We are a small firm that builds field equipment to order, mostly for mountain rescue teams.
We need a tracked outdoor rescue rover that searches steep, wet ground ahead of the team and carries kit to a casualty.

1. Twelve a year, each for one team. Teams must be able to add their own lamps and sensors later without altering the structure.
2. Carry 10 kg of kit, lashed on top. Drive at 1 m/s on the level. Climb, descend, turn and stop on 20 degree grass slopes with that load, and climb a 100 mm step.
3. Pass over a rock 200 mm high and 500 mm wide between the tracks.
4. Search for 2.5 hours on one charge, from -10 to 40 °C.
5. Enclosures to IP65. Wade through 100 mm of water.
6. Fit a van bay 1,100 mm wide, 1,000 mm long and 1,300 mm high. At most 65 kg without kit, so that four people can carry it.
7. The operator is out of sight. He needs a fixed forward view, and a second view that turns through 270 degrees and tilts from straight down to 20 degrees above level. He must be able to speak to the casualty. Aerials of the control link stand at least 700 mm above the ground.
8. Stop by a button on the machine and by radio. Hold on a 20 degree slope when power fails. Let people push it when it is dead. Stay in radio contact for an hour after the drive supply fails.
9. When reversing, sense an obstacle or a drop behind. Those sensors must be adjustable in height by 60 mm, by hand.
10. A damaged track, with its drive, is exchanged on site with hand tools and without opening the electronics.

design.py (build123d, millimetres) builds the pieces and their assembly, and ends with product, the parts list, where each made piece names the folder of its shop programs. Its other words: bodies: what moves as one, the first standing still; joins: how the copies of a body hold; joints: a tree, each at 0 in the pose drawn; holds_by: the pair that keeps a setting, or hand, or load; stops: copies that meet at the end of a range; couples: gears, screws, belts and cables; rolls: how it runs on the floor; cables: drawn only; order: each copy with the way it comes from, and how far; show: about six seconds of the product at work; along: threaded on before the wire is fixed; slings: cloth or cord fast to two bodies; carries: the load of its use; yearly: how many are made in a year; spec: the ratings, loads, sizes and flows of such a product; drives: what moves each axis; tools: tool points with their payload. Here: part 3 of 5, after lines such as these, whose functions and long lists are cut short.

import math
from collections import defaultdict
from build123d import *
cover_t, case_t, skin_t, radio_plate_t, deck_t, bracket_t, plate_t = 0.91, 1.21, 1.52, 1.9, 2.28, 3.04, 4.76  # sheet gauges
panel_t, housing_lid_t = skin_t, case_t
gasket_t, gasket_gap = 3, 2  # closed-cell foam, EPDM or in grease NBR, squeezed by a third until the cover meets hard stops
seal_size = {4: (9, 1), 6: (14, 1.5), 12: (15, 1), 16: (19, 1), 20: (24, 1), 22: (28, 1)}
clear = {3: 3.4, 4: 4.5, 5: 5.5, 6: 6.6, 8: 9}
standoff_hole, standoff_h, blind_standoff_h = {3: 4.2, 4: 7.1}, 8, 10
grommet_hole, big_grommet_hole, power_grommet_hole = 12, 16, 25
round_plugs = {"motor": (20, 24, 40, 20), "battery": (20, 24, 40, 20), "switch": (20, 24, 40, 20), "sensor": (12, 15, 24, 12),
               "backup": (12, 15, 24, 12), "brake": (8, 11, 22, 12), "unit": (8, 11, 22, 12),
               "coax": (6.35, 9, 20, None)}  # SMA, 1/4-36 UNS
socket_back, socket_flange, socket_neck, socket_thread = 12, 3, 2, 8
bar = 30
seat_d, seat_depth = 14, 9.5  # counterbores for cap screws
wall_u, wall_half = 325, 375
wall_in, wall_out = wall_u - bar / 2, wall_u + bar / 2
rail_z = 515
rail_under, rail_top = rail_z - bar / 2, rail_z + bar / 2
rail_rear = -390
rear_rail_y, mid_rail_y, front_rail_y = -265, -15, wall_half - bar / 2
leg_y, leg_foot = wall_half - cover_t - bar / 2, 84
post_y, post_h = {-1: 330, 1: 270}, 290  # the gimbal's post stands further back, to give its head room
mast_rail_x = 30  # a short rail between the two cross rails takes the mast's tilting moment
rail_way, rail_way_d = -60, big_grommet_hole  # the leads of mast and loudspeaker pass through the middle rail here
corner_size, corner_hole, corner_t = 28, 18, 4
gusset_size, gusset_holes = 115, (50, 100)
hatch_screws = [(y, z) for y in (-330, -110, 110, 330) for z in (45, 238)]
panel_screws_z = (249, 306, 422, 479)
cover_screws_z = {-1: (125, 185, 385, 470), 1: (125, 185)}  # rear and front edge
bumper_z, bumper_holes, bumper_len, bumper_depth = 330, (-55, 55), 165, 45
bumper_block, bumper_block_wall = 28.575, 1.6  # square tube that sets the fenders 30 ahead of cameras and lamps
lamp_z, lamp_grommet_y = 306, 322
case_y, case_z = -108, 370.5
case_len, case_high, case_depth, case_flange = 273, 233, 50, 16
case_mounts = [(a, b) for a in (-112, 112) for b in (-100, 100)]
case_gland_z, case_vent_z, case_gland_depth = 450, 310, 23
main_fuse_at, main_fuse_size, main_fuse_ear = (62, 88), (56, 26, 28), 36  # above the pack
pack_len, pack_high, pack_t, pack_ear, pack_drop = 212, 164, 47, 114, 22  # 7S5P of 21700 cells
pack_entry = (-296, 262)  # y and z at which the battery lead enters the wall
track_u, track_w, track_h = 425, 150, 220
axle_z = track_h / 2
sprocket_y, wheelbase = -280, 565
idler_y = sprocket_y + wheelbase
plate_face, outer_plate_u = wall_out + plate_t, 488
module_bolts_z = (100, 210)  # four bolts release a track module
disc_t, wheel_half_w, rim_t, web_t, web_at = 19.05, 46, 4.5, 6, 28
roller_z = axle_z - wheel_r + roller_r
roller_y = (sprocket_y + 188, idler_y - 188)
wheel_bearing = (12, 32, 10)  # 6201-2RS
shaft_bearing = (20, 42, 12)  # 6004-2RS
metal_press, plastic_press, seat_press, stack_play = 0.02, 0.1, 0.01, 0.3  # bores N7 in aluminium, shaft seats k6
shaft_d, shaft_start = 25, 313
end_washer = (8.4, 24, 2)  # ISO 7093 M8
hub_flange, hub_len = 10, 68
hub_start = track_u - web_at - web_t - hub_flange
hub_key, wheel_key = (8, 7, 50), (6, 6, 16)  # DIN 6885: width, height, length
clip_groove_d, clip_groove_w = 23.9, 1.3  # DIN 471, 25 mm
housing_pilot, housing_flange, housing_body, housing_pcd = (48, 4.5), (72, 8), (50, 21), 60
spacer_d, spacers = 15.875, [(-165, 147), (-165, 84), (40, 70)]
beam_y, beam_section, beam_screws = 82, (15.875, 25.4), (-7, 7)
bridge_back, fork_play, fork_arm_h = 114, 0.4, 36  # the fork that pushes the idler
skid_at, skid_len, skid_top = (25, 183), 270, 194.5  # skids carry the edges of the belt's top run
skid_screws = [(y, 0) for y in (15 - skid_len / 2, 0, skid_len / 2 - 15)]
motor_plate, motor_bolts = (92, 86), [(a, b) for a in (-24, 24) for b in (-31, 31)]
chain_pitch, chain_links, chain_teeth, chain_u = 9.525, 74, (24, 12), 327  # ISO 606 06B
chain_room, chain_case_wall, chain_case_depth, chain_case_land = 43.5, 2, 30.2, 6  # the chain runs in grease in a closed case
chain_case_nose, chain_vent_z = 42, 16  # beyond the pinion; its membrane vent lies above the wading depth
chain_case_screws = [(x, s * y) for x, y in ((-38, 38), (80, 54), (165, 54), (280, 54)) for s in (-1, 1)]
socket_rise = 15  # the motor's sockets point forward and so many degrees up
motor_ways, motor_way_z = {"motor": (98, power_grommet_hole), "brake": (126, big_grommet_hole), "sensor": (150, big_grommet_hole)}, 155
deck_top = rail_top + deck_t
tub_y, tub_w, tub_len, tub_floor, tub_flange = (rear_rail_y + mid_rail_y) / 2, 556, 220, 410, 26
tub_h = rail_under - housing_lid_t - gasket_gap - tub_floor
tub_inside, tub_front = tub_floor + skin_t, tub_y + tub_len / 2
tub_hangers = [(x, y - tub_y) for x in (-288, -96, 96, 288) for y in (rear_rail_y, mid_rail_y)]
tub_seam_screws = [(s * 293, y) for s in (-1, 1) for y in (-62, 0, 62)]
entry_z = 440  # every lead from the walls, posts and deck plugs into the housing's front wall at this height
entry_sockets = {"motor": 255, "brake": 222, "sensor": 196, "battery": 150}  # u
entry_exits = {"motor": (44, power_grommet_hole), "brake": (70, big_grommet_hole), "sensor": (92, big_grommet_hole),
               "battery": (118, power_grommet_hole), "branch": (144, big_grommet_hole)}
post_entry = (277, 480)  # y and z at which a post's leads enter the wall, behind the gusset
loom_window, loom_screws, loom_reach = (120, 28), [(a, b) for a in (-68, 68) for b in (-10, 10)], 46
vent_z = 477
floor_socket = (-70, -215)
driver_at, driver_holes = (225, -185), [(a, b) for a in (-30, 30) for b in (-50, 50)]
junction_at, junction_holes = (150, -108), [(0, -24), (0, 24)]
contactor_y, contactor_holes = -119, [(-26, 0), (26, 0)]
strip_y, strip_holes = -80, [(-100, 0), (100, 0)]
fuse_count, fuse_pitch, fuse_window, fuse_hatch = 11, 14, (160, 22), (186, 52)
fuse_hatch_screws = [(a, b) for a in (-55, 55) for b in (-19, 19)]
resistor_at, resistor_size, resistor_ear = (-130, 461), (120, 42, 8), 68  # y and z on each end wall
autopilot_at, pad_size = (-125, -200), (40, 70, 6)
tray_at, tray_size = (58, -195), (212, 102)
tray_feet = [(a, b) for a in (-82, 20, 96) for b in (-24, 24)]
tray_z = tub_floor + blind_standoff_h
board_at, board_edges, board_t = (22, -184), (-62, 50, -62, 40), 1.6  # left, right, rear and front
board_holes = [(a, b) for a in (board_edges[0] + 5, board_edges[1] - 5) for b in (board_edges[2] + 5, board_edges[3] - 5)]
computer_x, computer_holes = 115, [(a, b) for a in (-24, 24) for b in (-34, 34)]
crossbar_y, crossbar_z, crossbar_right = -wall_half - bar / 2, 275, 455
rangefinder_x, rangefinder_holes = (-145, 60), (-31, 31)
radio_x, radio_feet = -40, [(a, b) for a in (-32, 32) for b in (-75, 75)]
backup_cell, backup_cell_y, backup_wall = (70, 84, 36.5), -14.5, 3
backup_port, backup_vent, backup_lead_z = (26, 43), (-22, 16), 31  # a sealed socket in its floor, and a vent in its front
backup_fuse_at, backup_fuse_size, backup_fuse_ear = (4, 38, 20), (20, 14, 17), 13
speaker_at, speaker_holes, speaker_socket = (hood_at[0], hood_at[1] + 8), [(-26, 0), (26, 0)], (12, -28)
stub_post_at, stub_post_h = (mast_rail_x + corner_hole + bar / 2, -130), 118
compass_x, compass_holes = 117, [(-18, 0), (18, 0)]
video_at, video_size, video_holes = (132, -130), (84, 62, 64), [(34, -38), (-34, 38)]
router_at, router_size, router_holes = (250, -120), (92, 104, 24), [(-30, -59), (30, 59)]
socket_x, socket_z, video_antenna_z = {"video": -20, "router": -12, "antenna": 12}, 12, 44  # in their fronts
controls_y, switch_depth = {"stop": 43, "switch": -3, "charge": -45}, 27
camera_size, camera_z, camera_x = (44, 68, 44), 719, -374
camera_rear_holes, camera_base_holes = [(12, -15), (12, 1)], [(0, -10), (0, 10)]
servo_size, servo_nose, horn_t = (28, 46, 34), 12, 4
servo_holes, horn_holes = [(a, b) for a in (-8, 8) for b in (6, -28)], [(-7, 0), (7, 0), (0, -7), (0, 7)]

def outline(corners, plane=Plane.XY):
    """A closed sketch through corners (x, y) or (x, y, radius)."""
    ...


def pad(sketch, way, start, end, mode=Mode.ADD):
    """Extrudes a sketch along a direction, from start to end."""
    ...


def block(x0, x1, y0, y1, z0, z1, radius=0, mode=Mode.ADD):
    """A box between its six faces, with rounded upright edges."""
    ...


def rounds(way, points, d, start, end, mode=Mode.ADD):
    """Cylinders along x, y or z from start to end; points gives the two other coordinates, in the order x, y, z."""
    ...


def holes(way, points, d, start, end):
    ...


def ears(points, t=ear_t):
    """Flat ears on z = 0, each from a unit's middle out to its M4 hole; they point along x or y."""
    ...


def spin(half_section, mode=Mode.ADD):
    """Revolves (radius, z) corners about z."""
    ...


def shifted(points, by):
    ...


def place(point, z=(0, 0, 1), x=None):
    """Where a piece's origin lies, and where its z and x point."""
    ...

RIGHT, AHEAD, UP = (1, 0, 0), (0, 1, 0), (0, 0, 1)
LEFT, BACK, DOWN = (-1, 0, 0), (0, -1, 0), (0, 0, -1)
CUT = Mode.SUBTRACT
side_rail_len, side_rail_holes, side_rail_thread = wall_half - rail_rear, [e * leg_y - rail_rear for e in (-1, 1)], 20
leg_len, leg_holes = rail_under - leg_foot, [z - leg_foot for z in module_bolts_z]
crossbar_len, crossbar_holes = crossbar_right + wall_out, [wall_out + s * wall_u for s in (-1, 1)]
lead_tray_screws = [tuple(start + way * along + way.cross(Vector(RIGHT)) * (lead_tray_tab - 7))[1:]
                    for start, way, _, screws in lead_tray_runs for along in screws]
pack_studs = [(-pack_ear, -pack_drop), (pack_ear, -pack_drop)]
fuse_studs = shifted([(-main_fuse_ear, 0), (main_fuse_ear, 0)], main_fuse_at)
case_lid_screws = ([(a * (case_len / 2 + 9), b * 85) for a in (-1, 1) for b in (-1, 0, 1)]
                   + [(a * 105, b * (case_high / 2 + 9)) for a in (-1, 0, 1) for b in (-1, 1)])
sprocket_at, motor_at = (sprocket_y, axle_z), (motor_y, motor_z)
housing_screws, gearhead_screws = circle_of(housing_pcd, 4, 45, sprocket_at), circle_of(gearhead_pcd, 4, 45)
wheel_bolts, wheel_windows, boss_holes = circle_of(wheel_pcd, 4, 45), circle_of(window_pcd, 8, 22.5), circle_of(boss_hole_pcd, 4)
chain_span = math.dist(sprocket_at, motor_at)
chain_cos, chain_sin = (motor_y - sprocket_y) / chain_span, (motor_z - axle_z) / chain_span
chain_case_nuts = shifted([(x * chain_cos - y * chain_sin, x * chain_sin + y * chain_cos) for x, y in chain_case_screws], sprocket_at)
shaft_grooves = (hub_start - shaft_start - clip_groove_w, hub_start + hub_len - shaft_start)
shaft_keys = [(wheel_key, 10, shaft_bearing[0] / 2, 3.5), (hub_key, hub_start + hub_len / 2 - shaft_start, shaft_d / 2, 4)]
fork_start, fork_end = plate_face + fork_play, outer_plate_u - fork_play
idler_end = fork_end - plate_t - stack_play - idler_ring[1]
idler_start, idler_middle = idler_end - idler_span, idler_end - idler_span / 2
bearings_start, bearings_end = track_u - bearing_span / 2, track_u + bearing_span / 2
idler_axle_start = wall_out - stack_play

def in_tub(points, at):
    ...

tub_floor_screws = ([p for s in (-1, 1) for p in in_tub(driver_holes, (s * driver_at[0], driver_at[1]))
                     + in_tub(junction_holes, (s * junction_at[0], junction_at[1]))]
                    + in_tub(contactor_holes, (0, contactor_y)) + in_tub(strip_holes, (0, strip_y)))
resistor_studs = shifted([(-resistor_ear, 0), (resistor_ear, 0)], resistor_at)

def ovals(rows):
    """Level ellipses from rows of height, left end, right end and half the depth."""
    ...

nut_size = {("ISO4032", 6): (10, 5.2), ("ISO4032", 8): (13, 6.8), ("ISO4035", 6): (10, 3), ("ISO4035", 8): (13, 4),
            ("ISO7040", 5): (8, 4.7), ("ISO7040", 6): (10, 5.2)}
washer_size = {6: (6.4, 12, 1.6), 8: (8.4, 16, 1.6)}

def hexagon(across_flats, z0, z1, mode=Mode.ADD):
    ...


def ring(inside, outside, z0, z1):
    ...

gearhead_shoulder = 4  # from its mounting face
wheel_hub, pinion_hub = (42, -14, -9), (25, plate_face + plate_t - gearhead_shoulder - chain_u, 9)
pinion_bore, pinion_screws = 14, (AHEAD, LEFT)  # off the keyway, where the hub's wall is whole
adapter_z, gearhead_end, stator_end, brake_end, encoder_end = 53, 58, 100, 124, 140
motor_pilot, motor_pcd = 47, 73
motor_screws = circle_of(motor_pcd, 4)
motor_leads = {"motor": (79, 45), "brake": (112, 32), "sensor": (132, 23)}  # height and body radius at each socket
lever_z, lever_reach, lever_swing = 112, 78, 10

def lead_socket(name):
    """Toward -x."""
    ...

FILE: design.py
def make_gearhead_output():
    """Planet carrier and keyed 14 mm shaft."""
    with BuildPart() as output:
        spin([(0, -32), (6.5, -32), (7, -31.5), (7, -gearhead_shoulder), (8.5, -gearhead_shoulder), (8.5, 18.1), (23, 18.1), (23, 37),
              (0, 37)])
        block(5, 9, -2.5, 2.5, -31, -6)
    return output.part


def make_gearhead_sun():
    with BuildPart() as sun:
        spin([(0, 37.3), (7, 37.3), (7, 52), (4, 52), (4, 40), (0, 40)])
    return sun.part


def make_motor_stator():
    pilot = motor_pilot / 2 - 0.02
    with BuildPart() as stator:
        spin([(4.05, gearhead_end - 3), (pilot - 0.5, gearhead_end - 3), (pilot, gearhead_end - 2.5),
              (pilot, gearhead_end), (43, gearhead_end), (45, gearhead_end + 2),
              (45, stator_end - 2), (43, stator_end), (4.05, stator_end), (4.05, stator_end - 6), (26.5, stator_end - 6),
              (26.5, gearhead_end + 6), (4.05, gearhead_end + 6)])
        for z in range(gearhead_end + 6, stator_end - 4, 6):
            spin([(42, z), (46, z), (46, z + 2), (42, z + 2)], CUT)
        holes(UP, motor_screws, 4, gearhead_end, gearhead_end + 10)
        lead_socket("motor")
    return stator.part


def make_motor_rotor():
    with BuildPart() as rotor:
        spin([(0, 40), (4, 40), (4, gearhead_end + 6.1), (26, gearhead_end + 6.1), (26, stator_end - 6.2),
              (4, stator_end - 6.2), (4, encoder_end - 5), (0, encoder_end - 5)])
    return rotor.part


def make_motor_brake():
    with BuildPart() as brake:
        spin([(25, stator_end), (32, stator_end), (32, brake_end), (4.5, brake_end), (4.5, stator_end + 7), (25, stator_end + 7)])
        lead_socket("brake")
        for s in (-1, 1):
            holes(AHEAD, [(0, lever_z)], 5.06, s * 25.8, s * 32)
    return brake.part


def make_brake_lever():
    # Pulled outward through the track plate's window, it opens the brake and latches, so that a dead rover can be pushed
    low, high = lever_z - 5, lever_z + 5
    with BuildPart() as lever:
        spin([(34.5, low), (37.5, low), (37.5, high), (34.5, high)])
        block(-40, -6, -40, 40, low, high, mode=CUT)
        for s in (-1, 1):
            rounds(AHEAD, [(0, lever_z)], 5, s * 26, s * 36)
        rounds(RIGHT, [(0, lever_z)], 6, 36, lever_reach)
        rounds(RIGHT, [(0, lever_z)], 12, lever_reach - 18, lever_reach)
    return lever.part


def make_release_switch():
    # The shut lever holds it closed; it lies in the stop loop, so nothing drives while a brake is latched open
    top = lever_z - 5
    with BuildPart() as switch:
        block(32, 42, -7, 7, stator_end, top - 1.5, 1)
        rounds(UP, [(36, 0)], 3, top - 1.5, top)
    return switch.part


def make_brake_disc():
    return ring(8, 48, stator_end + 1, stator_end + 6)


def make_motor_encoder():
    with BuildPart() as encoder:
        spin([(19, brake_end), (23, brake_end), (23, encoder_end, 2), (0, encoder_end), (0, encoder_end - 3), (19, encoder_end - 3)])
        lead_socket("sensor")
    return encoder.part


def make_encoder_disc():
    return ring(8, 34, brake_end + 5, brake_end + 7)


# ================================================================ bought: electrics
# Signal plugs are coded for their sockets by their number of poles; all are drawn alike
plug_size, plug_depth, plug_h = {"power": (18, 10), "phase": (24, 9), "small": (14, 6), "signal": (12, 8)}, 6, 16


def plug_outline(kind, plane, grip=0):
    """A plug's section, keyed by one cut corner."""
    a, b = plug_size[kind][0] / 2 + grip, plug_size[kind][1] / 2 + grip
    return outline([(-a, -b), (a, -b), (a, b - 2.5), (a - 2.5, b), (-a, b)], plane)


def sockets(table):
    for kind, point, way in table.values():
        extrude(plug_outline(kind, Plane(place(point, way))), amount=plug_depth, dir=-Vector(way), mode=CUT)


def plug(kind):
    with BuildPart() as part:
        pad(plug_outline(kind, Plane.XY, 0.02), UP, -plug_depth, plug_h)
    return part.part


def make_power_plug():
    return plug("power")


def make_phase_plug():
    return plug("phase")


def make_small_plug():
    return plug("small")


def make_signal_plug():
    return plug("signal")


def cased(w, length, h, feet=(), size=4, radius=4):
    """A sealed unit's case on z = 0, with tapped holes in its underside."""
    block(-w / 2, w / 2, -length / 2, length / 2, 0, h, radius)
    if feet:
        holes(UP, feet, size, 0, 10)


driver_sockets = {"motor": ("phase", (0, 60, 10), AHEAD), "sensor": ("signal", (0, 60, 24), AHEAD), "supply": ("power", (0, 42, 32), UP),
                  "command": ("signal", (0, -48, 32), UP), "resistor": ("small", (22, -48, 32), UP)}
autopilot_sockets = {name: ("signal", (*point, 22), UP) for name, point in (
    ("control", (12, 30)), ("range", (12, 12)), ("link", (12, -12)), ("right", (12, -30)), ("left", (-12, -30)),
    ("receiver", (-12, 12)), ("radio", (-12, 30)))}
computer_sockets = {"supply": ("signal", (-18, 8, 26), UP), "link": ("signal", (-18, -12, 26), UP), "data": ("signal", (-10, 30, 26), UP),
                    "audio": ("signal", (12, 8, 26), UP)}
pack_sockets = {"both poles": ("power", (0, pack_high / 2, 21), AHEAD)}
backup_sockets = {"both poles": ("small", (backup_vent[0], backup_cell[1] / 2, backup_lead_z - backup_wall), AHEAD)}
radio_sockets = {"link": ("signal", (14, -55, 32), UP)}
receiver_sockets = {"link": ("signal", (0, -14, 14), UP)}

# the threaded sockets that round plugs screw onto, on each unit outside the housing
unit_jacks = {
    "Camera": {"lead": ("unit", (8, -camera_size[1] / 2, 15), BACK)},
    "Servo case": {"lead": ("unit", (0, servo_nose - servo_size[1], servo_size[2] / 2), BACK)},
    "Head lamp": {"lead": ("unit", (18, 0, 16.5), LEFT)},
    "Marker lamp": {"lead": ("unit", (0, 0, -10), DOWN)},
    "Loudspeaker": {"lead": ("unit", (*speaker_socket, 6), UP)},
    "Compass": {"lead": ("unit", (-14, 23, 18), AHEAD)},
    "Rangefinder": {"in": ("unit", (0, 0, 28), UP), "out": ("unit", (15, 0, 18), RIGHT)},
    "Router": {"lead": ("unit", (socket_x["router"], router_size[1] / 2, socket_z), AHEAD),
               "antenna": ("coax", (socket_x["antenna"], router_size[1] / 2, socket_z), AHEAD)},
    "Video transmitter": {"lead": ("unit", (socket_x["video"], video_size[1] / 2, socket_z), AHEAD),
                          "antenna": ("coax", (0, video_size[1] / 2, video_antenna_z), AHEAD)},
    "Radio": {"dome": ("coax", (0, 85, 16), AHEAD), "upper": ("coax", (-14, 40, 32), UP), "lower": ("coax", (-14, -20, 32), UP)},
}
coax_pin_d, coax_pin_h = 0.92, 2.5  # the centre pin of an SMA plug, which the socket's sprung contact grips


def jacks(name):
    for kind, point, way in unit_jacks[name].values():
        with BuildSketch(Plane(place(point, way))) as section:
            Circle(round_plugs[kind][0] / 2)
        pad(section.sketch, way, 0, socket_neck + socket_thread)
        if kind == "coax":
            with BuildSketch(Plane(place(point, way))) as contact:
                Circle(coax_pin_d / 2 - 0.01)
            pad(contact.sketch, way, socket_neck + socket_thread - coax_pin_h - 0.5, socket_neck + socket_thread, CUT)


def make_motor_driver():
    with BuildPart() as driver:
        cased(75, 120, 32, driver_holes)
        for x in range(-30, 31, 10):
            block(x - 2.5, x + 2.5, -36, 28, 24, 32, mode=CUT)
        sockets(driver_sockets)
    return driver.part


def make_brake_resistor():
    # Takes the braking energy that full or cold packs refuse, and gives it to the housing's wall
    with BuildPart() as resistor:
        cased(*resistor_size, radius=2)
        block(-resistor_ear - 7, resistor_ear + 7, -8, 8, 0, 3, 3)
        holes(UP, [(-resistor_ear, 0), (resistor_ear, 0)], clear[5], 0, 3)
    return resistor.part


def make_backup_fuse():
    with BuildPart() as holder:
        cased(*backup_fuse_size, radius=2)
        block(-5.5, 5.5, 0, backup_fuse_ear + 5, 0, 3, 3)
        holes(UP, [(0, backup_fuse_ear)], clear[4], 0, 3)
    return holder.part


def make_fuse_holder():
    with BuildPart() as holder:
        cased(*main_fuse_size)
        block(-main_fuse_ear - 7, main_fuse_ear + 7, -7, 7, 0, 3, 3)
        holes(UP, [(-main_fuse_ear, 0), (main_fuse_ear, 0)], clear[5], 0, 3)
    return holder.part


def make_junction_block():
    with BuildPart() as junction:
        cased(28, 64, 36, junction_holes)
    return junction.part


def make_main_switch():
    """On an M16 x 1.5 bush, with a wing to turn."""
    with BuildPart() as switch:
        spin([(0, -switch_depth), (7, -switch_depth), (7, -10), (8, -10), (8, 0), (11, 0), (11, 6, 2), (0, 6)])
        block(-13, 13, -3, 3, 6, 20, 2)
    return switch.part


def make_charge_socket():
    """On an M16 x 1.5 bush, under its cap."""
    with BuildPart() as socket:
        spin([(0, -switch_depth), (7, -switch_depth), (7, -10), (8, -10), (8, 0), (11, 0), (11, 3), (10, 3), (10, 16, 3), (0, 16)])
    return socket.part


def make_contactor():
    with BuildPart() as contactor:
        cased(70, 40, 50, contactor_holes)
        rounds(UP, [(-14, 0), (14, 0)], 12, 50, 56)
    return contactor.part


def make_terminal_strip():
    with BuildPart() as strip:
        cased(216, 30, 40, strip_holes, radius=2)
        for x in range(-90, 91, 20):
            block(x - 0.6, x + 0.6, -15, 15, 22, 40, mode=CUT)
        with Locations((0, 0, -1.5)):
            with GridLocations(fuse_pitch, 0, fuse_count, 1):
                Box(4, 11, 3)  # the fuses' heads
    return strip.part


def make_receiver_relay():
    # The RC receiver itself holds it closed; it lies in the stop loop, so that the radio also stops a rover whose autopilot hangs
    with BuildPart() as relay:
        cased(28, 20, 16, radius=1)
    return relay.part


def make_autopilot():
    with BuildPart() as autopilot:
        cased(46, 80, 22, radius=6)
        sockets(autopilot_sockets)
    return autopilot.part


def make_computer():
    with BuildPart() as computer:
        cased(62, 84, 26, computer_holes, 3)
        sockets(computer_sockets)
    return computer.part


def make_battery_pack():
    with BuildPart() as pack:
        cased(pack_len, pack_high, pack_t, radius=8)
        block(-pack_ear - 10, pack_ear + 10, -14, 14, 0, 3, 5)
        holes(UP, [(-pack_ear, 0), (pack_ear, 0)], clear[5], 0, 3)
        sockets(pack_sockets)
    return pack.part


def make_backup_battery():
    with BuildPart() as battery:
        cased(*backup_cell, radius=5)
        sockets(backup_sockets)
    return battery.part


def make_radio():
    with BuildPart() as radio:
        cased(84, 170, 32, radius=5)
        holes(UP, radio_feet, clear[4], 0, 3)
        holes(UP, radio_feet, 11, 3, 32)
        sockets(radio_sockets)
        jacks("Radio")
    return radio.part


def make_receiver():
    # Its two wire antennas stand square to each other in the nylon box, clear of the metal plate
    with BuildPart() as receiver:
        cased(26, 47, 14, radius=2)
        rounds(AHEAD, [(6, 9)], 2, 0, 68)
        rounds(UP, [(-6, 18)], 2, 0, 75)
        sockets(receiver_sockets)
    return receiver.part


def stud():
    """A hollow M12 x 1.5 stud toward -z, through which the lead comes out."""
    rounds(UP, [(0, 0)], 12, -12, 0)
    holes(UP, [(0, 0)], 6, -12, 0)


def make_satellite_antenna():
    with BuildPart() as antenna:
        spin([(0, 0), (40, 0), (40, 8, 2), (19, 42, 12), (2, 44), (1.5, 78), (0, 78)])
        stud()
    return antenna.part


def whip(d, length, z=0):
    """A right-angle whip along +y, on an elbow that stands at z."""
    rounds(UP, [(0, 0)], d + 1, z, z + 17)
    rounds(AHEAD, [(0, z + 9)], d, -9, length)


def make_stub_antenna():
    with BuildPart() as antenna:
        whip(13, 62)
        rounds(UP, [(0, 0)], 6, -12, 0)
    return antenna.part


coax_nut_h = 11


def make_video_antenna():
    """Stands still while its coupling nut is turned: the nut draws the collar down onto the socket's end."""
    with BuildPart() as antenna:
        whip(9, 55, coax_nut_h + 0.5)
        spin([(0, socket_thread), (2.9, socket_thread), (2.9, socket_thread + 1.5), (2, socket_thread + 1.5), (2, coax_nut_h + 0.5),
              (0, coax_nut_h + 0.5)])
        rounds(UP, [(0, 0)], coax_pin_d, socket_thread - coax_pin_h, socket_thread)
    return antenna.part


def make_antenna_nut():
    with BuildPart() as nut:
        hexagon(8, 0, coax_nut_h)
        holes(UP, [(0, 0)], round_plugs["coax"][0], 0, socket_thread + 1.5)
        holes(UP, [(0, 0)], 4.2, 0, coax_nut_h)
    return nut.part


def make_fin_antenna():
    with BuildPart() as fin:
        loft(ovals([(0, -44, 44, 22), (15, -36, 43, 19), (32, -17, 42, 14), (48, 8, 41, 9), (62, 30, 40, 3)]))
        stud()
    return fin.part


def make_loudspeaker():
    with BuildPart() as speaker:
        spin([(0, 0), (19, 0), (19, 18), (21, 44), (21, 47), (19, 47), (10, 28), (0, 30)])
        ears(speaker_holes)
        block(speaker_socket[0] - 5.5, speaker_socket[0] + 5.5, speaker_socket[1] - 5.5, 0, 0, 6, 5)
        jacks("Loudspeaker")
    return speaker.part


def make_compass():
    """Hangs under its shelf: z points down."""
    with BuildPart() as compass:
        cased(60, 46, 32, compass_holes, radius=6)
        jacks("Compass")
    return compass.part


def make_video_transmitter():
    with BuildPart() as video:
        cased(*video_size, radius=5)
        for x in range(-30, 31, 10):
            block(x - 2, x + 2, -31, -27, 8, 56, mode=CUT)
        ears(video_holes)
        jacks("Video transmitter")
    return video.part


def make_router():
    with BuildPart() as router:
        cased(*router_size, radius=10)
        fillet(router.edges().group_by(Axis.Z)[-1], 7)
        ears(router_holes)
        jacks("Router")
    return router.part


def make_stop_button():
    with BuildPart() as button:
        spin([(0, -42), (9.5, -42), (9.5, -14), (11, -14), (11, 0), (15, 0), (15, 12), (9, 12), (9, 19), (20, 19), (20, 27, 5), (0, 31)])
    return button.part


def make_button_nut():
    return ring(22, 29, 0, 6)


def make_rangefinder():
    """On a foot with two M6 holes along x; it looks along -y."""
    with BuildPart() as finder:
        block(rangefinder_holes[0] - 8, rangefinder_holes[1] + 8, -12, 12, 0, 3, 4)
        block(-15, 15, -12, 12, 0, 28, 4)
        rounds(AHEAD, [(0, 16)], 20, -17, 0)
        holes(UP, [(x, 0) for x in rangefinder_holes], clear[6], 0, 3)
        jacks("Rangefinder")
    return finder.part


def make_head_lamp():
    """Its foot lies on z = 0, and it shines along +x."""
    with BuildPart() as lamp:
        block(-9, 30, -9, 9, 0, 3, 4)
        rounds(RIGHT, [(0, 16.5)], 28, 18, 48)
        rounds(RIGHT, [(0, 17)], 32, 44, 54)
        holes(UP, [(0, 0)], clear[6], 0, 3)
        jacks("Head lamp")
    return lamp.part


def make_marker_lamp():
    with BuildPart() as lamp:
        spin([(0, 0), (15, 0), (15, 32, 10), (0, 32)])
        rounds(UP, [(0, 0)], 12, -10, 0)
        jacks("Marker lamp")
    return lamp.part

def make_camera():
    """Looks along +y, under a lens hood; tapped M4 in its back and its base."""
    w, length, h = camera_size
    with BuildPart() as camera:
        pad(outline([(a * w / 2, b * h / 2, 5) for a, b in ((-1, -1), (1, -1), (1, 1), (-1, 1))], Plane.XZ), AHEAD,
            -length / 2, length / 2 - 14)
        rounds(AHEAD, [(0, 0)], 42, length / 2 - 14, length / 2)
        holes(AHEAD, [(0, 0)], 36, length / 2 - 9, length / 2)
        rounds(AHEAD, [(0, 0)], 20, length / 2 - 9, length / 2 - 5)
        holes(AHEAD, camera_rear_holes, 4, -length / 2, 9 - length / 2)
        holes(UP, camera_base_holes, 4, -h / 2, 7 - h / 2)
        jacks("Camera")
    return camera.part


def make_servo_case():
    """Its back lies on z = 0, and its output's axis is z."""
    w, length, deep = servo_size
    with BuildPart() as case:
        block(-w / 2, w / 2, servo_nose - length, servo_nose, 0, deep, 3)
        holes(UP, servo_holes, 3, 0, 7)
        holes(UP, [(0, 0)], 10.06, deep - 12, deep)
        jacks("Servo case")
    return case.part


def make_servo_horn():
    deep = servo_size[2]
    with BuildPart() as horn:
        spin([(0, deep - 12), (5, deep - 12), (5, deep + 0.2), (11, deep + 0.2), (11, deep + horn_t), (0, deep + horn_t)])
        holes(UP, horn_holes, 3, deep, deep + horn_t)
    return horn.part


# ================================================================ where every copy lies, and how it goes in
# machine screws without a lock nut are locked by a nylon patch on the thread, since the tracks shake them
PANEL_SCREW, FITTING_SCREW, AXLE_SCREW, SPACER_SCREW, PLATE_SCREW, BEAM_SCREW, FORK_SCREW, SET_SCREW, UNIT_SCREW, TRAY_SCREW = [
    f"{use} screw, nylon patch" for use in "Panel Fitting Axle Spacer Plate Beam Fork Set Unit Tray".split()]
LID_SCREW, BOARD_SCREW, SERVO_SCREW, HORN_SCREW, ANCHOR_SCREW, FOOT_SCREW, CLAMP_SCREW, MOTOR_SCREW, DOOR_SCREW = [
    f"{use} screw, nylon patch" for use in "Lid Board Servo Horn Anchor Foot Clamp Motor Door".split()]
COVER_SCREW, BUMPER_SCREW, GEARHEAD_SCREW, SHELF_SCREW = [f"{use} screw, nylon patch" for use in "Cover Bumper Gearhead Shelf".split()]
FRAME_BOLT, MODULE_BOLT, WHEEL_BOLT = [f"{use} bolt, nylon patch" for use in ("Frame", "Module", "Wheel")]
hardware = {
    FRAME_BOLT: "ISO4762 M8x40", SPACER_SCREW: "ISO7380 M8x20", ANCHOR_SCREW: "ISO7380 M8x30", "Tension screw": "ISO4017 M8x120",
    PANEL_SCREW: "ISO7380 M6x10", FITTING_SCREW: "ISO7380 M6x12", AXLE_SCREW: "ISO7380 M6x16", FOOT_SCREW: "ISO4762 M6x18",
    COVER_SCREW: "ISO7380 M6x8", BUMPER_SCREW: "ISO7380 M6x40", GEARHEAD_SCREW: "ISO10642 M5x12", SHELF_SCREW: "ISO7380 M3x10",
    MODULE_BOLT: "ISO4762 M6x30", CLAMP_SCREW: "ISO4762 M6x35", "Mast bolt": "ISO4762 M6x50", WHEEL_BOLT: "ISO4762 M6x80",
    PLATE_SCREW: "ISO7380 M5x12", BEAM_SCREW: "ISO7380 M5x16", FORK_SCREW: "ISO10642 M5x16", SET_SCREW: "ISO4026 M5x5",
    LID_SCREW: "ISO7380 M4x6", TRAY_SCREW: "ISO7380 M4x8", UNIT_SCREW: "ISO7380 M4x10", MOTOR_SCREW: "ISO4762 M4x12",
    DOOR_SCREW: "ISO7380 M4x16", HORN_SCREW: "ISO7380 M3x5", BOARD_SCREW: "ISO7380 M3x6", SERVO_SCREW: "ISO7380 M3x8",
    "Tapping screw": "TAPPING 4.2x13", "Lock nut": "ISO7040 M6", "Stud nut": "ISO7040 M5", "Thin nut": "ISO4035 M6",
    "Tension nut": "ISO4032 M8", "Jam nut": "ISO4035 M8", "Washer": "ISO7089 M6", "Large washer": "ISO7089 M8",
    "Clinch nut M4": "CLINCH M4", "Clinch nut M6": "CLINCH M6", "Stud": "STUD M5x12",
    "Standoff M3": "STANDOFF M3x8", "Standoff M4": "STANDOFF M4x8", "Insert": "INSERT M4x6", "O-ring": "ORING 11x2",
}

where, bodies, joins = defaultdict(list), defaultdict(list), []
slot_nuts, profile_runs = defaultdict(list), {}
SIDES = {-1: "left", 1: "right"}


def put_at(name, *places, body="frame"):
    """Notes copies of a piece, and gives their names."""
    copies = [f"{name}-{len(where[name]) + k + 1}" for k in range(len(places))]
    where[name] += places
    bodies[body] += copies
    return copies


def place_of(copy):
    name, _, number = copy.rpartition("-")
    return where[name][int(number) - 1]


def join(how, copies, *to):
    """Joins each copy to one piece, or each to its own."""
    joins.extend([copy, other, how] for copy, other in zip(copies, to * len(copies) if len(to) == 1 else to))


def step(copies, way=None, travel=40):
    """Steps of assembly; without a way, each copy comes down its own z."""
    by_way = defaultdict(list)
    for copy in copies:
        by_way[tuple(round(v, 4) for v in (way or Plane(place_of(copy)).z_dir))].append(copy)
    return [{"put": some, "from": list(along), "travel": travel} for along, some in by_way.items()]


def first(copies):
    return [{"put": copies}]


def group(name, steps, way=None, travel=60):
    """Built aside, then put in as one; without a way, it starts the next larger group."""
    return [{"group": name, "steps": steps}, {"put": ["@" + name], **({"from": list(way), "travel": travel} if way else {})}]


def on(base, points, z, down=False):
    """Places at points of a piece's own plane, at its height z, that point up or down its z."""
    return [base * place((*point, z), DOWN if down else UP) for point in points]


def slot_screws(name, host, points, out, grip, body="frame"):
    """Screws through something grip thick into nuts in a profile's slot; the points lie on the profile's face."""
    slot_nuts[host] += put_at("Slot nut", *[place(point, out, profile_runs[host][0]) for point in points], body=body)
    return put_at(name, *[place(Vector(point) + Vector(out) * grip, out) for point in points], body=body)


def put_profile(name, start, along, length, up, body="frame"):
    """up: where the profile's own +y, the side of its screw seats, points."""
    (copy,) = put_at(name, place(start, along, Vector(up).cross(Vector(along))), body=body)
    profile_runs[copy] = (along, length)
    return copy


def loaded(host, way=None, travel=60):
    """A profile, with its nuts slid in beforehand."""
    along, length = profile_runs[host]
    return group(host + " with nuts", first([host]) + step(slot_nuts[host], along, length + 20), way, travel)


def corner(point, host_a, out_a, host_b, out_b, sheet=0):
    """A cast bracket between two profiles, with its steps; a sheet may lie between it and the first."""
    point, a, b = Vector(point), Vector(out_a), Vector(out_b)
    bracket = put_at("Corner bracket", place(point, out_a, out_b))
    screws = (slot_screws(FITTING_SCREW, host_a, [point + b * corner_hole - a * sheet], out_a, corner_t + sheet)
              + slot_screws(FITTING_SCREW, host_b, [point + a * corner_hole], out_b, corner_t))
    beside = a.cross(b) * (80 if a.cross(b).Z >= 0 else -80)
    return step(bracket, a + b) + [{"put": [screw], "path": [list(out * 14), list((a + b - out) * 14), list(beside)]}
                                   for screw, out in zip(screws, (a, b))]


def on_seals(size, places):
    """A seal at each place; gives its steps, and the places on top of the seals."""
    return step(put_at(f"Seal M{size}", *places), travel=12), [p * Pos(0, 0, seal_size[size][1]) for p in places]


def sealed(name, size, places):
    """Screws whose holes lead into a sealed room."""
    steps, places = on_seals(size, places)
    return steps + step(put_at(name, *places))


def bulkhead(name, size, places, wall, tight=True, nut_travel=None):
    """Glands, vents or studded units through a wall, each with its lock nut behind it, and on a seal if the wall is tight."""
    nuts = put_at({12: "Small lock nut", 16: "Large lock nut", 20: "Socket nut"}[size], *[p * place((0, 0, -wall), DOWN) for p in places])
    steps, places = on_seals(size, places) if tight else ([], places)
    return steps + step(put_at(name, *places)) + step(nuts, travel=nut_travel or (12 if size == 12 else 30))


def outlet(kind, spot, wall, **more):
    """A sealed socket in a wall; gives its steps, and the place of its plug."""
    size = round_plugs[kind][3]
    return bulkhead(f"{kind.capitalize()} socket", size, [spot], wall, **more), spot * Pos(0, 0, seal_size[size][1] + socket_flange)


def grommets(name, host, places):
    copies = put_at(name, *places)
    join("snap", copies, host)
    return step(copies, travel=12)


def split_grommets(sheet, host, ways):
    """One for each place and hole; it goes round its lead once the plug has passed."""
    return [one for spot, hole in ways for one in grommets(f"{sheet}{' power' * (hole == power_grommet_hole)} grommet", host, [spot])]


def pressed(name, host, places, way=None, body="frame"):
    copies = put_at(name, *places, body=body)
    join("press", copies, host)
    return step(copies, way, 14)


plug_ends, plug_backs = {}, {}


def plugged(unit, table):
    """A plug in each socket of a unit."""
    steps = []
    for label, (kind, point, way) in table.items():
        plug_ends[unit, label] = place_of(unit) * place(point, way)
        steps += pressed(f"{kind.capitalize()} plug", unit, [plug_ends[unit, label]])
    return steps


def screwed_on(key, kind, spot, body="frame"):
    """A round plug on the socket whose root lies at spot; notes where its lead leaves it."""
    plug_backs[key] = spot * Pos(0, 0, socket_neck + round_plugs[kind][2])
    return step(put_at(f"{kind.capitalize()} plug", spot * Pos(0, 0, socket_neck), body=body), travel=12)


def connected(unit, *labels, body="frame"):
    """A round plug on each socket of a unit, or on those named."""
    table = unit_jacks[unit.rpartition("-")[0]]
    return [one for label in labels or table for kind, point, way in [table[label]]
            for one in screwed_on((unit, label), kind, place_of(unit) * place(point, way), body)]


def mount_ties(name, host, places):
    """Their feet snap into the sheet; each loop is closed once its leads lie in it."""
    copies = put_at(name, *places)
    join("snap", copies, host)
    return step(copies, travel=8)


# ---------------------------------------------------------------- frame
side_rail = {s: put_profile("Side rail", (s * wall_u, rail_rear, rail_z), AHEAD, side_rail_len, UP) for s in SIDES}
rear_rail, mid_rail, front_rail = [put_profile(name, (-wall_in, y, rail_z), RIGHT, 2 * wall_in, UP) for name, y in (
    ("Cross rail", rear_rail_y), ("Middle rail", mid_rail_y), ("Cross rail", front_rail_y))]
mast_rail = put_profile("Mast rail", (mast_rail_x, rear_rail_y + bar / 2, rail_z), AHEAD, tub_len, UP)
leg = {(s, end): put_profile("Leg", (s * wall_u, end * leg_y, leg_foot), UP, leg_len, (-s, 0, 0)) for s in SIDES for end in (-1, 1)}
post = {s: put_profile("Post", (s * wall_u, post_y[s], rail_top), UP, post_h, AHEAD) for s in SIDES}
crossbar = put_profile("Crossbar", (-wall_out, crossbar_y, crossbar_z), RIGHT, crossbar_len, BACK, "crossbar")
compass_post = put_profile("Compass post", (*stub_post_at, deck_top), UP, stub_post_h, AHEAD)

frame_corners = [one for s in SIDES
                 for rail, y, end in ((rear_rail, rear_rail_y, -1), (mid_rail, mid_rail_y, 1), (front_rail, front_rail_y, -1))
                 for one in corner((s * wall_in, y + end * bar / 2, rail_z), side_rail[s], (-s, 0, 0), rail, (0, end, 0))]
frame_corners += [one for s, rail, y, end in ((1, rear_rail, rear_rail_y, 1), (1, mid_rail, mid_rail_y, -1), (-1, mid_rail, mid_rail_y, -1))
                  for one in corner((mast_rail_x + s * bar / 2, y + end * bar / 2, rail_z), mast_rail, (s, 0, 0), rail, (0, end, 0))]
frame_corners += grommets("Rail grommet", mid_rail, [place((rail_way, mid_rail_y + bar / 2, rail_z), AHEAD)])
leg_bolts = put_at(FRAME_BOLT, *[place((s * wall_u, end * leg_y, rail_top - seat_depth)) for s, end in leg])
post_bolts = put_at(FRAME_BOLT, *[place((s * wall_u, post_y[s], rail_under + seat_depth), DOWN) for s in SIDES])


# ---------------------------------------------------------------- track modules
middle, bridge_y, half_beam = (plate_face + outer_plate_u) / 2, idler_y - bridge_back, beam_section[0] / 2
thrust_nut_y, tension_nut_h = beam_y + half_beam + washer_size[8][2], nut_size["ISO4032", 8][1]
socket_cos, socket_sin = math.cos(math.radians(socket_rise)), math.sin(math.radians(socket_rise))
jam_nut_y, lock_nut_y = thrust_nut_y + tension_nut_h, bridge_y - half_beam - tension_nut_h


def track_module(s):
    """One track with its drive, built on its inner plate."""
    side, out, inward = SIDES[s], (s, 0, 0), (-s, 0, 0)
    sprocket_body, idler_body, fork_body = f"{side} sprocket", f"{side} idler", f"{side} fork"

    def at(u, points, way=out, x=AHEAD):
        return [place((s * u, *point), way, x) for point in points]

    def flat(u):
        return place((min(s * u, s * (u + plate_t)), 0, 0), RIGHT, AHEAD)

    def bearing(kind, u, point, way, inner_body, outer_body):
        (spot,) = at(u, [point], way)
        return put_at(f"{kind} bearing inner", spot, body=inner_body) + put_at(f"{kind} bearing outer", spot, body=outer_body)

    def housing(u, way):
        """A housing with its bearing and seal; gives its steps and the bearing's rings."""
        (spot,) = at(u, [sprocket_at], way)
        (case,) = put_at("Bearing housing", spot)
        rings = bearing("Shaft", u, sprocket_at, way, sprocket_body, "frame")
        join("press", rings[1:], case)
        return first([case]) + step(rings) + pressed("Shaft seal", case, [spot * Pos(0, 0, shaft_bearing[2] + 1.5)]), rings, case

    def wheel_bearings(wheel, point, start, end, sleeve_name, wheel_body, axle_body):
        """Two bearings and the sleeve between them."""
        near = bearing("Wheel", start + wheel_bearing[2], point, inward, axle_body, wheel_body)
        far = bearing("Wheel", end - wheel_bearing[2], point, out, axle_body, wheel_body)
        between = put_at(sleeve_name, *at(start + wheel_bearing[2], [point]), body=axle_body)
        join("press", [near[1], far[1]], wheel)
        return first([wheel]) + step(near) + step(between, out, end - start) + step(far)

    def skid(u, way, screw_u):
        """On the face of a plate that looks into the belt, screwed from the other face."""
        return (step(put_at("Belt skid", place((min(s * u, s * u + way[0] * disc_t), *skid_at), RIGHT, AHEAD)), way)
                + step(put_at("Tapping screw", *at(screw_u, shifted(skid_screws, skid_at), (-way[0], 0, 0)))))

    def axle_end(u, way):
        """The washer and screw on one end of the idler's axle."""
        (spot,) = at(u, [(idler_y, axle_z)], way)
        return step(put_at("Wide washer", spot, body=fork_body)) + step(put_at(FITTING_SCREW, spot * Pos(0, 0, washer_t), body=fork_body))

    # drive shaft, hub, sprocket and rims
    (shaft_at,) = at(shaft_start, [sprocket_at])
    (shaft,) = put_at("Drive shaft", shaft_at, body=sprocket_body)
    keys = [put_at(name, shaft_at * place((r - depth, 0, z), RIGHT, UP), body=sprocket_body)
            for name, (_, z, r, depth) in zip(("Chain wheel key", "Hub key"), shaft_keys)]
    clips = put_at("Circlip", shaft_at * Pos(0, 0, shaft_grooves[0] + clip_groove_w - 1.2), shaft_at * Pos(0, 0, shaft_grooves[1]),
                   body=sprocket_body)
    hub = put_at("Sprocket hub", *at(hub_start, [sprocket_at]), body=sprocket_body)
    rims = put_at("Wheel half", *at(track_u, [sprocket_at], inward), *at(track_u, [sprocket_at]), body=sprocket_body)
    disc = put_at("Sprocket", *at(track_u - disc_t / 2, [sprocket_at]), body=sprocket_body)
    bolt_u, washer_t = track_u + web_at + web_t, washer_size[6][2]
    pins = put_at("Bolt sleeve", *at(hub_start + hub_flange, shifted(wheel_bolts, sprocket_at)), body=sprocket_body)
    washers = put_at("Wide washer", *at(bolt_u, shifted(wheel_bolts, sprocket_at)), body=sprocket_body)
    bolts = put_at(WHEEL_BOLT, *at(bolt_u + washer_t, shifted(wheel_bolts, sprocket_at)), body=sprocket_body)
    join("snap", clips, shaft)
    sprocket_steps = (first([shaft]) + step(clips[:1], inward, 80) + step(keys[1]) + step(hub, out, 120) + step(clips[1:], out, 60)
                      + step(rims[:1], out, 130) + step(disc, out, 100) + step(rims[1:], out, 80) + step(pins, travel=90)
                      + step(washers) + step(bolts, travel=90))

    # idler in its fork
    idler_at = (idler_y, axle_z)
    (idler_hub,) = put_at("Idler hub", *at(idler_middle, [idler_at]), body=idler_body)
    idler_steps = wheel_bearings(idler_hub, idler_at, idler_start, idler_end, "Idler sleeve", idler_body, fork_body)
    idler_rims = put_at("Wheel half", *at(track_u, [idler_at], inward), *at(track_u, [idler_at]), body=idler_body)
    circle, nut_u = shifted(wheel_bolts, idler_at), track_u - web_at - web_t
    idler_steps += (step(idler_rims, travel=80) + step(put_at("Bolt sleeve", *at(nut_u, circle), body=idler_body), travel=90)
                    + step(put_at("Wide washer", *at(bolt_u, circle), body=idler_body))
                    + step(put_at(WHEEL_BOLT, *at(bolt_u + washer_t, circle), body=idler_body), travel=90)
                    + step(put_at("Wide washer", *at(nut_u, circle, inward), body=idler_body))
                    + step(put_at("Lock nut", *at(nut_u - washer_t, circle, inward), body=idler_body)))
    idler_axle = put_at("Idler axle", *at(idler_axle_start, [idler_at]), body=fork_body)
    arms = put_at("Fork arm", *at(fork_start + plate_t, [idler_at], inward), *at(fork_end - plate_t, [idler_at]), body=fork_body)
    bridge = put_at("Fork bridge", *at(middle, [(bridge_y, axle_z)]), body=fork_body)
    ends = [(bridge_y, axle_z + d) for d in beam_screws]
    arm_screws = put_at(FORK_SCREW, *at(fork_start, ends, inward), *at(fork_end, ends), body=fork_body)
    # the tension screw is captive in the beam, between its head and two jammed nuts; a third nut locks it to the bridge
    beam = put_at("Tension beam", *at(middle, [(beam_y, axle_z)]))
    screw = put_at("Tension screw", place((s * middle, beam_y - half_beam - 0.2, axle_z), BACK), body=f"{side} adjuster")
    stack = [put_at(name, place((s * middle, y, axle_z), AHEAD), body=f"{side} {body}")[0] for name, y, body in (
        ("Large washer", beam_y + half_beam, "adjuster"), ("Tension nut", thrust_nut_y, "adjuster"),
        ("Jam nut", jam_nut_y, "adjuster"), ("Tension nut", lock_nut_y, "lock nut"))]
    screw_steps = first(beam) + step(screw, travel=130) + [one for copy in stack for one in step([copy], travel=110)]
    idler_steps += (step(idler_axle, inward, 160) + step(put_at("Idler ring", *at(idler_end, [idler_at]), body=fork_body))
                    + step(arms[:1]) + step(bridge, BACK) + step(arm_screws[:2]) + step(arms[1:]) + step(arm_screws[2:])
                    + group(f"{side} tensioner", screw_steps, BACK))

    # the inner plate, and all that stands on it
    (plate,) = put_at("Inner track plate", flat(wall_out))
    mounts = [(end * leg_y, z) for end in (-1, 1) for z in module_bolts_z]
    housing_steps, inner_rings, _ = housing(plate_face, out)
    beam_holes, axle_holes = [(beam_y, axle_z + d) for d in beam_screws], [(y, roller_z) for y in roller_y]
    steps = (first([plate]) + pressed("Clinch nut M6", plate, at(plate_face, mounts))
             + pressed("Clinch nut M4", plate, at(wall_out, chain_case_nuts, inward)) + group(f"{side} inner bearing", housing_steps, out)
             + step(put_at(PLATE_SCREW, *at(wall_out, housing_screws, inward))))
    steps += split_grommets("Plate", plate, [(at(wall_out, [(y, motor_way_z)], inward)[0], hole) for y, hole in motor_ways.values()])
    steps += skid(plate_face, out, wall_out)
    steps += step(put_at("Plate spacer", *at(plate_face, spacers))) + step(put_at(SPACER_SCREW, *at(wall_out, spacers, inward)))
    rollers = []
    for k, point in enumerate(axle_holes):
        rollers += put_at("Road roller", *at(track_u, [point]), body=f"{side} roller {k + 1}")
        roller_steps = wheel_bearings(rollers[-1], point, bearings_start, bearings_end, "Bearing sleeve", f"{side} roller {k + 1}", "frame")
        axle = put_at("Roller axle", *at(plate_face, [point]))
        roller_steps += step(axle, inward, 150) + step(put_at("Roller sleeve", *at(bearings_end, [point])))
        steps += group(f"{side} roller {k + 1}", roller_steps, out, 120) + step(put_at(AXLE_SCREW, *at(wall_out, [point], inward)))
    steps += group(f"{side} idler", idler_steps, out, 170) + step(put_at(BEAM_SCREW, *at(wall_out, beam_holes, inward)))
    steps += axle_end(idler_axle_start, inward) + group(f"{side} sprocket", sprocket_steps, out, 190)

    # the gearmotor on its sliding plate
    along_chain, gearhead_u = (0, chain_cos, chain_sin), plate_face + plate_t
    (slide_place,), (motor_place,) = at(plate_face, [motor_at]), at(gearhead_u, [motor_at], out, (0, -socket_cos, -socket_sin))
    gearhead = (put_at("Gearhead case", *at(gearhead_u, [motor_at])) + put_at("Gearhead sun", motor_place, body=f"{side} rotor")
                + put_at("Gearhead output", *at(gearhead_u, [motor_at], out, along_chain), body=f"{side} pinion"))
    motor = ([put_at(name, motor_place)[0] for name in ("Motor stator", "Motor brake", "Motor encoder")]
             + [put_at(name, motor_place, body=f"{side} rotor")[0] for name in ("Motor rotor", "Brake disc", "Encoder disc")])
    lever = put_at("Brake lever", motor_place, body=f"{side} brake release")
    join("press", [gearhead[1]], motor[3])  # the gearhead's own clamping collar grips the motor's shaft
    motor_steps = first(gearhead) + step(motor + lever + put_at("Release switch", motor_place), out, 30)
    motor_steps += step(put_at(MOTOR_SCREW, *on(motor_place, motor_screws, adapter_z, True)), travel=20)
    (slide,) = put_at("Motor plate", slide_place)
    slide_steps = first([slide]) + pressed("Blind clinch nut", slide, on(slide_place, motor_bolts, plate_t))
    motor_steps += group(f"{side} motor plate", slide_steps, inward)
    motor_steps += step(put_at(GEARHEAD_SCREW, *on(slide_place, gearhead_screws, 0, True)))
    motor_steps += step(put_at("Motor plate ring", slide_place), inward, 12)
    for name, (z, r) in motor_leads.items():
        motor_steps += step(put_at(f"{name.capitalize()} plug", motor_place * place((-r - socket_neck, 0, z), LEFT)))
    steps += group(f"{side} gearmotor", motor_steps, out, 190) + step(put_at("Washer", *on(slide_place, motor_bolts, -plate_t, True)))
    steps += step(put_at(AXLE_SCREW, *on(slide_place, motor_bolts, -plate_t - washer_t, True)))

    # belt and outer plate
    (belt,) = put_at("Rubber track", Pos(s * track_u, sprocket_y + wheelbase / 2, axle_z))
    outer_face = outer_plate_u + plate_t
    housing_steps, _, outer_housing = housing(outer_plate_u, inward)
    outer_steps = (first(put_at("Outer track plate", flat(outer_plate_u))) + group(f"{side} outer bearing", housing_steps, inward)
                   + step(put_at(PLATE_SCREW, *at(outer_face, housing_screws))) + skid(outer_plate_u, inward, outer_face))
    # with the idler drawn back, the endless belt has 24 to spare over the rims, and is slid on from the side; it is drawn taut
    steps += [{"put": [belt], "in_place": "wound"}] + group(f"{side} outer plate", outer_steps, out)
    steps += step(put_at(SPACER_SCREW, *at(outer_face, spacers)) + put_at(AXLE_SCREW, *at(outer_face, axle_holes))
                  + put_at(BEAM_SCREW, *at(outer_face, beam_holes))) + axle_end(outer_face + stack_play, out)
    join("press", inner_rings[:1], shaft)  # pushed home against a tube on its inner ring, through the housing's mouth
    steps += step(put_at("End washer", *at(outer_plate_u, [sprocket_at]), body=sprocket_body))
    steps += step(put_at(SPACER_SCREW, *at(outer_plate_u + end_washer[2], [sprocket_at]), body=sprocket_body))
    steps += pressed("Housing plug", outer_housing, at(outer_plate_u + housing_pilot[1], [sprocket_at]))

    # chain drive in the wall
    wheel_place, pinion_place = at(chain_u, [sprocket_at])[0], at(chain_u, [motor_at], out, along_chain)[0]
    wheels = put_at("Chain wheel", wheel_place, body=sprocket_body) + put_at("Chain pinion", pinion_place, body=f"{side} pinion")
    key_top = shaft_bearing[0] / 2 - shaft_keys[0][3] + wheel_key[1]
    set_screws = (put_at(SET_SCREW, wheel_place * place((key_top + 5, 0, wheel_hub[2]), RIGHT), body=sprocket_body)
                  + put_at(SET_SCREW, *[pinion_place * place((0, 0, pinion_hub[2]), way) * Pos(0, 0, pinion_bore / 2 + 5)
                                        for way in pinion_screws], body=f"{side} pinion"))
    (chain,) = put_at("Roller chain", *at(chain_u, [sprocket_at], RIGHT, along_chain))
    steps += step(keys[0], travel=20) + step(wheels[:1], inward) + step(set_screws[:1]) + step(wheels[1:], inward)
    steps += step(set_screws[1:], travel=12) + [{"put": [chain], "in_place": "opened"}]
    (case_place,) = at(wall_out, [sprocket_at], inward, along_chain)
    case, gasket = put_at("Chain case", case_place), put_at("Chain gasket", case_place * Pos(0, 0, gasket_gap - gasket_t))
    join("glue", gasket, case[0])
    vent_place = case_place * place((chain_span + chain_case_nose + chain_case_wall, 0, chain_vent_z), RIGHT)
    steps += group(f"{side} chain case", first(case) + bulkhead("Vent plug", 12, [vent_place], chain_case_wall) + step(gasket, out), inward)
    steps += step(put_at(LID_SCREW, *on(case_place, chain_case_screws, gasket_gap + 3)))
    bolts = put_at(MODULE_BOLT, *at(wall_in + seat_depth, mounts, inward))
    parts = dict(belt=belt, chain=chain, wheels=wheels, sprocket=disc[0], idler=idler_rims[1], rollers=rollers,
                 gears=gearhead[1:], motor=motor[::3], screw=screw[0], nuts=stack[2:], bridge=bridge[0], axle=idler_axle[0], plate=plate,
                 release=lever + motor[1:2], pivot=Plane(motor_place * Pos(0, 0, lever_z)))
    return group(f"{side} track module", steps, out, 200) + step(bolts), parts


module_steps, module = {}, {}
for s in SIDES:
    module_steps[s], module[s] = track_module(s)


# ---------------------------------------------------------------- side walls
def side_wall(s):
    """Inner cover, chain cover, side panel, battery case, lamp, bumper and gusset."""
    side, out, inward = SIDES[s].capitalize(), (s, 0, 0), (-s, 0, 0)

    def edge(name, end, heights, grip):
        return slot_screws(name, leg[s, end], [(s * wall_u, end * (leg_y + bar / 2), z) for z in heights], (0, end, 0), grip)

    (cover,) = put_at(f"{side} inner cover", Pos(s * wall_in, 0, 0))
    exits = [(place((s * (wall_in - cover_t), y, entry_z), inward), hole) for y, hole in entry_exits.values()]
    exits.append((place((s * (wall_in - cover_t), *post_entry), inward), big_grommet_hole))
    nuts = pressed("Clinch nut M4", cover, [place((s * wall_in, *point), out) for point in hatch_screws + lead_tray_screws])
    steps = group(f"{side} cover", first([cover]) + nuts + split_grommets("Cover", cover, exits), inward, 60)
    steps += step([screw for end in (-1, 1) for screw in edge(COVER_SCREW, end, cover_screws_z[end], cover_t)])

    hatch_base = place((s * (wall_in - cover_t), 0, 0), inward, (0, -s, 0))
    steps += step(put_at("Chain cover", hatch_base)) + step(put_at(LID_SCREW, *on(hatch_base, hatch_screws, cover_t)))

    panel_face = wall_out + panel_t
    base = place((s * panel_face, case_y, case_z), out, (0, s, 0))

    def on_case(points, depth, way=out):
        return [place((s * (panel_face + depth), *point), way) for point in shifted(points, (case_y, case_z))]

    # the lid's clinch nuts stand proud of the rim, and are the stops in its gasket
    (case,) = put_at(f"{side} battery case", base)
    case_steps = first([case]) + pressed("Clinch nut M4", case, on(base, case_lid_screws, case_depth))
    case_steps += pressed("Stud", case, on_case(case_mounts, case_t, inward), out)
    case_steps += pressed("Stud", case, on_case(pack_studs + fuse_studs, 0), inward)
    wall_u_of_case = s * (panel_face + case_gland_depth)
    case_steps += bulkhead("Cable gland", 16, [place((wall_u_of_case, case_y - case_len / 2, case_gland_z), BACK)], case_t)
    case_steps += bulkhead("Vent plug", 12, [place((wall_u_of_case, case_y + case_len / 2, case_vent_z), AHEAD)], case_t)
    (panel,) = put_at(f"{side} side panel", Pos(s * wall_out, 0, 0))
    panel_steps = first([panel]) + grommets("Panel grommet", panel, [place((s * panel_face, *pack_entry), out)])
    panel_steps += grommets("Lamp grommet", panel, [place((s * panel_face, lamp_grommet_y, lamp_z), out)])
    panel_steps += group(f"{side} case", case_steps, out) + step(put_at("Stud nut", *on_case(case_mounts, -panel_t, inward)))
    steps += group(f"{side} panel", panel_steps, out)
    for end in (-1, 1):
        steps += step(slot_screws(PANEL_SCREW, leg[s, end],
                                  [(s * wall_out, end * leg_y, z) for z in panel_screws_z if (end, z) != (1, lamp_z)], out, panel_t))
    (lamp,) = put_at("Head lamp", place((s * panel_face, leg_y, lamp_z), out, AHEAD))
    steps += step([lamp])
    steps += step(slot_screws(FITTING_SCREW, leg[s, 1], [(s * wall_out, leg_y, lamp_z)], out, panel_t + 3)) + connected(lamp)

    (pack,) = put_at("Battery pack", base * Pos(0, -pack_drop, case_t))
    steps += step([pack] + put_at("Fuse holder", *on_case([main_fuse_at], case_t)), travel=60)
    steps += step(put_at("Stud nut", *on_case(pack_studs + fuse_studs, case_t + 3)), travel=60) + plugged(pack, pack_sockets)
    lid_z = case_depth + gasket_gap
    gasket, lid = put_at("Battery gasket", base * Pos(0, 0, lid_z - gasket_t)), put_at("Battery lid", base * Pos(0, 0, lid_z))
    join("glue", gasket, lid[0])
    steps += group(f"{side} battery lid", first(lid) + step(gasket, inward), out)
    steps += step(put_at(LID_SCREW, *on(base, case_lid_screws, lid_z + skin_t)))

    steps += step(put_at("Bumper block", Pos(s * wall_u, wall_half + bumper_block / 2, bumper_z)), AHEAD)
    steps += step(put_at("Bumper", place((s * wall_u, wall_half + bumper_block, bumper_z), AHEAD, UP)))
    steps += step(edge(BUMPER_SCREW, 1, [bumper_z + d for d in bumper_holes], cover_t + bumper_block + 3), travel=90)
    steps += step(put_at("Gusset", place((s * wall_out, wall_half + bracket_t * (s > 0), rail_top), (0, -s, 0), inward)), AHEAD)
    steps += step(edge(FITTING_SCREW, 1, [rail_top - d for d in gusset_holes], cover_t + bracket_t)
                  + slot_screws(PANEL_SCREW, front_rail, [(s * (wall_out - d), wall_half, rail_z) for d in gusset_holes], AHEAD, bracket_t))
    return steps, pack, lamp, cover


wall_steps, pack, head_lamp, inner_cover = {}, {}, {}, {}
for s in SIDES:
    wall_steps[s], pack[s], head_lamp[s], inner_cover[s] = side_wall(s)

# ---------------------------------------------------------------- control housing
def control_housing():
    def on_wall(s, points, depth):
        return [place((s * (tub_w / 2 - depth), *point), (-s, 0, 0)) for point in points]

    base, hatch_base = Pos(0, tub_y, tub_floor), Pos(0, strip_y, tub_floor)
    (tub,) = put_at("Control housing", base)
    steps = first([tub]) + pressed("Blind standoff", tub, on(base, in_tub(tray_feet, tray_at), 0), DOWN)
    steps += pressed("Clinch nut M4", tub, on(hatch_base, fuse_hatch_screws, 0, True))
    steps += [one for s in SIDES for one in pressed("Stud", tub, on_wall(s, resistor_studs, 0), (s, 0, 0))]
    outlets = [((name, s), name, place((s * u, tub_front, entry_z), AHEAD)) for name, u in entry_sockets.items() for s in SIDES]
    outlets.append(("floor", "sensor", place((*floor_socket, tub_floor), DOWN)))
    plugs = []
    for key, kind, spot in outlets:
        socket_steps, root = outlet(kind, spot, skin_t, nut_travel=14)
        steps, plugs = steps + socket_steps, plugs + screwed_on(key, kind, root)
    steps += bulkhead("Vent plug", 12, [place((0, tub_front, vent_z), AHEAD)], skin_t)
    loom_place = place((0, tub_front, entry_z), AHEAD)
    loom = put_at("Loom socket", loom_place) + put_at("Loom seal", loom_place)
    steps += step(loom) + step(put_at(TRAY_SCREW, *on(loom_place, loom_screws, -skin_t, True)), travel=12)

    for s in SIDES:
        steps += step(put_at("Brake resistor", *on_wall(s, [resistor_at], skin_t)))
        steps += step(put_at("Stud nut", *on_wall(s, resistor_studs, skin_t + 3)))
    units = {("driver", s): put_at("Motor driver", Pos(s * driver_at[0], driver_at[1], tub_inside))[0] for s in SIDES}
    fixed = (list(units.values()) + put_at("Junction block", *[Pos(s * junction_at[0], junction_at[1], tub_inside) for s in SIDES])
             + put_at("Contactor", Pos(0, contactor_y, tub_inside)) + put_at("Terminal strip", Pos(0, strip_y, tub_inside)))
    steps += step(fixed, UP, 100) + sealed(UNIT_SCREW, 4, on(base, tub_floor_screws, 0, True))
    hatch = put_at("Fuse hatch", hatch_base * Pos(0, 0, -gasket_gap - skin_t))
    gasket = put_at("Hatch gasket", hatch_base * Pos(0, 0, -gasket_gap))
    join("glue", gasket, hatch[0])
    steps += group("fuse hatch", first(hatch) + step(gasket), DOWN)
    steps += sealed(LID_SCREW, 4, on(hatch_base, fuse_hatch_screws, -gasket_gap - skin_t, True))

    tray_base, board_base = Pos(*tray_at, tray_z), Pos(*board_at, tray_z + standoff_h)
    (tray,) = put_at("Electronics plate", tray_base)
    (units["computer"],) = put_at("Computer", Pos(computer_x, tray_at[1], tray_z + skin_t))
    tray_steps = (first([tray]) + pressed("Standoff M3", tray, on(board_base, board_holes, -standoff_h), DOWN))
    steps += group("electronics", tray_steps + step([units["computer"]])
                   + step(put_at(BOARD_SCREW, *on(Pos(computer_x, tray_at[1], tray_z), computer_holes, 0, True))), UP, 100)
    steps += step(put_at(TRAY_SCREW, *on(tray_base, tray_feet, skin_t)), travel=100)
    board, relay = put_at("Power board", board_base), put_at("Receiver relay", board_base * Pos(0, -10, board_t))
    join("glue", relay, board[0])  # and soldered
    steps += group("power board", first(board) + step(relay), UP, 100)
    steps += step(put_at(BOARD_SCREW, *on(board_base, board_holes, board_t)), travel=100)

    foam = put_at("Autopilot pad", Pos(*autopilot_at, tub_inside))
    (units["autopilot"],) = put_at("Autopilot", Pos(*autopilot_at, tub_inside + pad_size[2]))
    join("glue", [tub, units["autopilot"]], foam[0])
    steps += step(foam, travel=100) + step([units["autopilot"]], travel=100)
    for s in SIDES:
        steps += plugged(units["driver", s], driver_sockets)
    steps += plugged(units["autopilot"], autopilot_sockets) + plugged(units["computer"], computer_sockets)

    # closed and tried on the bench; fuses are changed through its hatch, and for a repair it comes off its eight hangers whole
    lid_base = Pos(0, tub_y, rail_under - housing_lid_t)
    gasket, (lid,) = put_at("Housing gasket", lid_base * Pos(0, 0, -gasket_t)), put_at("Housing lid", lid_base)
    join("glue", gasket, lid)
    lid_steps = first([lid]) + pressed("Clinch nut M4", lid, on(lid_base, tub_seam_screws, 0, True)) + step(gasket, DOWN)
    lid_steps += step(put_at("Stop washer", *on(lid_base, tub_hangers, 0, True)))
    steps += group("housing lid", lid_steps, UP) + step(put_at(LID_SCREW, *on(base, tub_seam_screws, tub_h - skin_t, True)), travel=100)
    grip, hangers = skin_t + gasket_gap + housing_lid_t, []
    for rail, y in ((rear_rail, rear_rail_y), (mid_rail, mid_rail_y)):
        hangers += slot_screws(FITTING_SCREW, rail, [(x, y, rail_under) for x, b in tub_hangers if b + tub_y == y], DOWN, grip)
    return (group("control housing", steps, DOWN, 200) + step(hangers, travel=480) + plugs
            + pressed("Loom plug", loom[0], [loom_place])), units
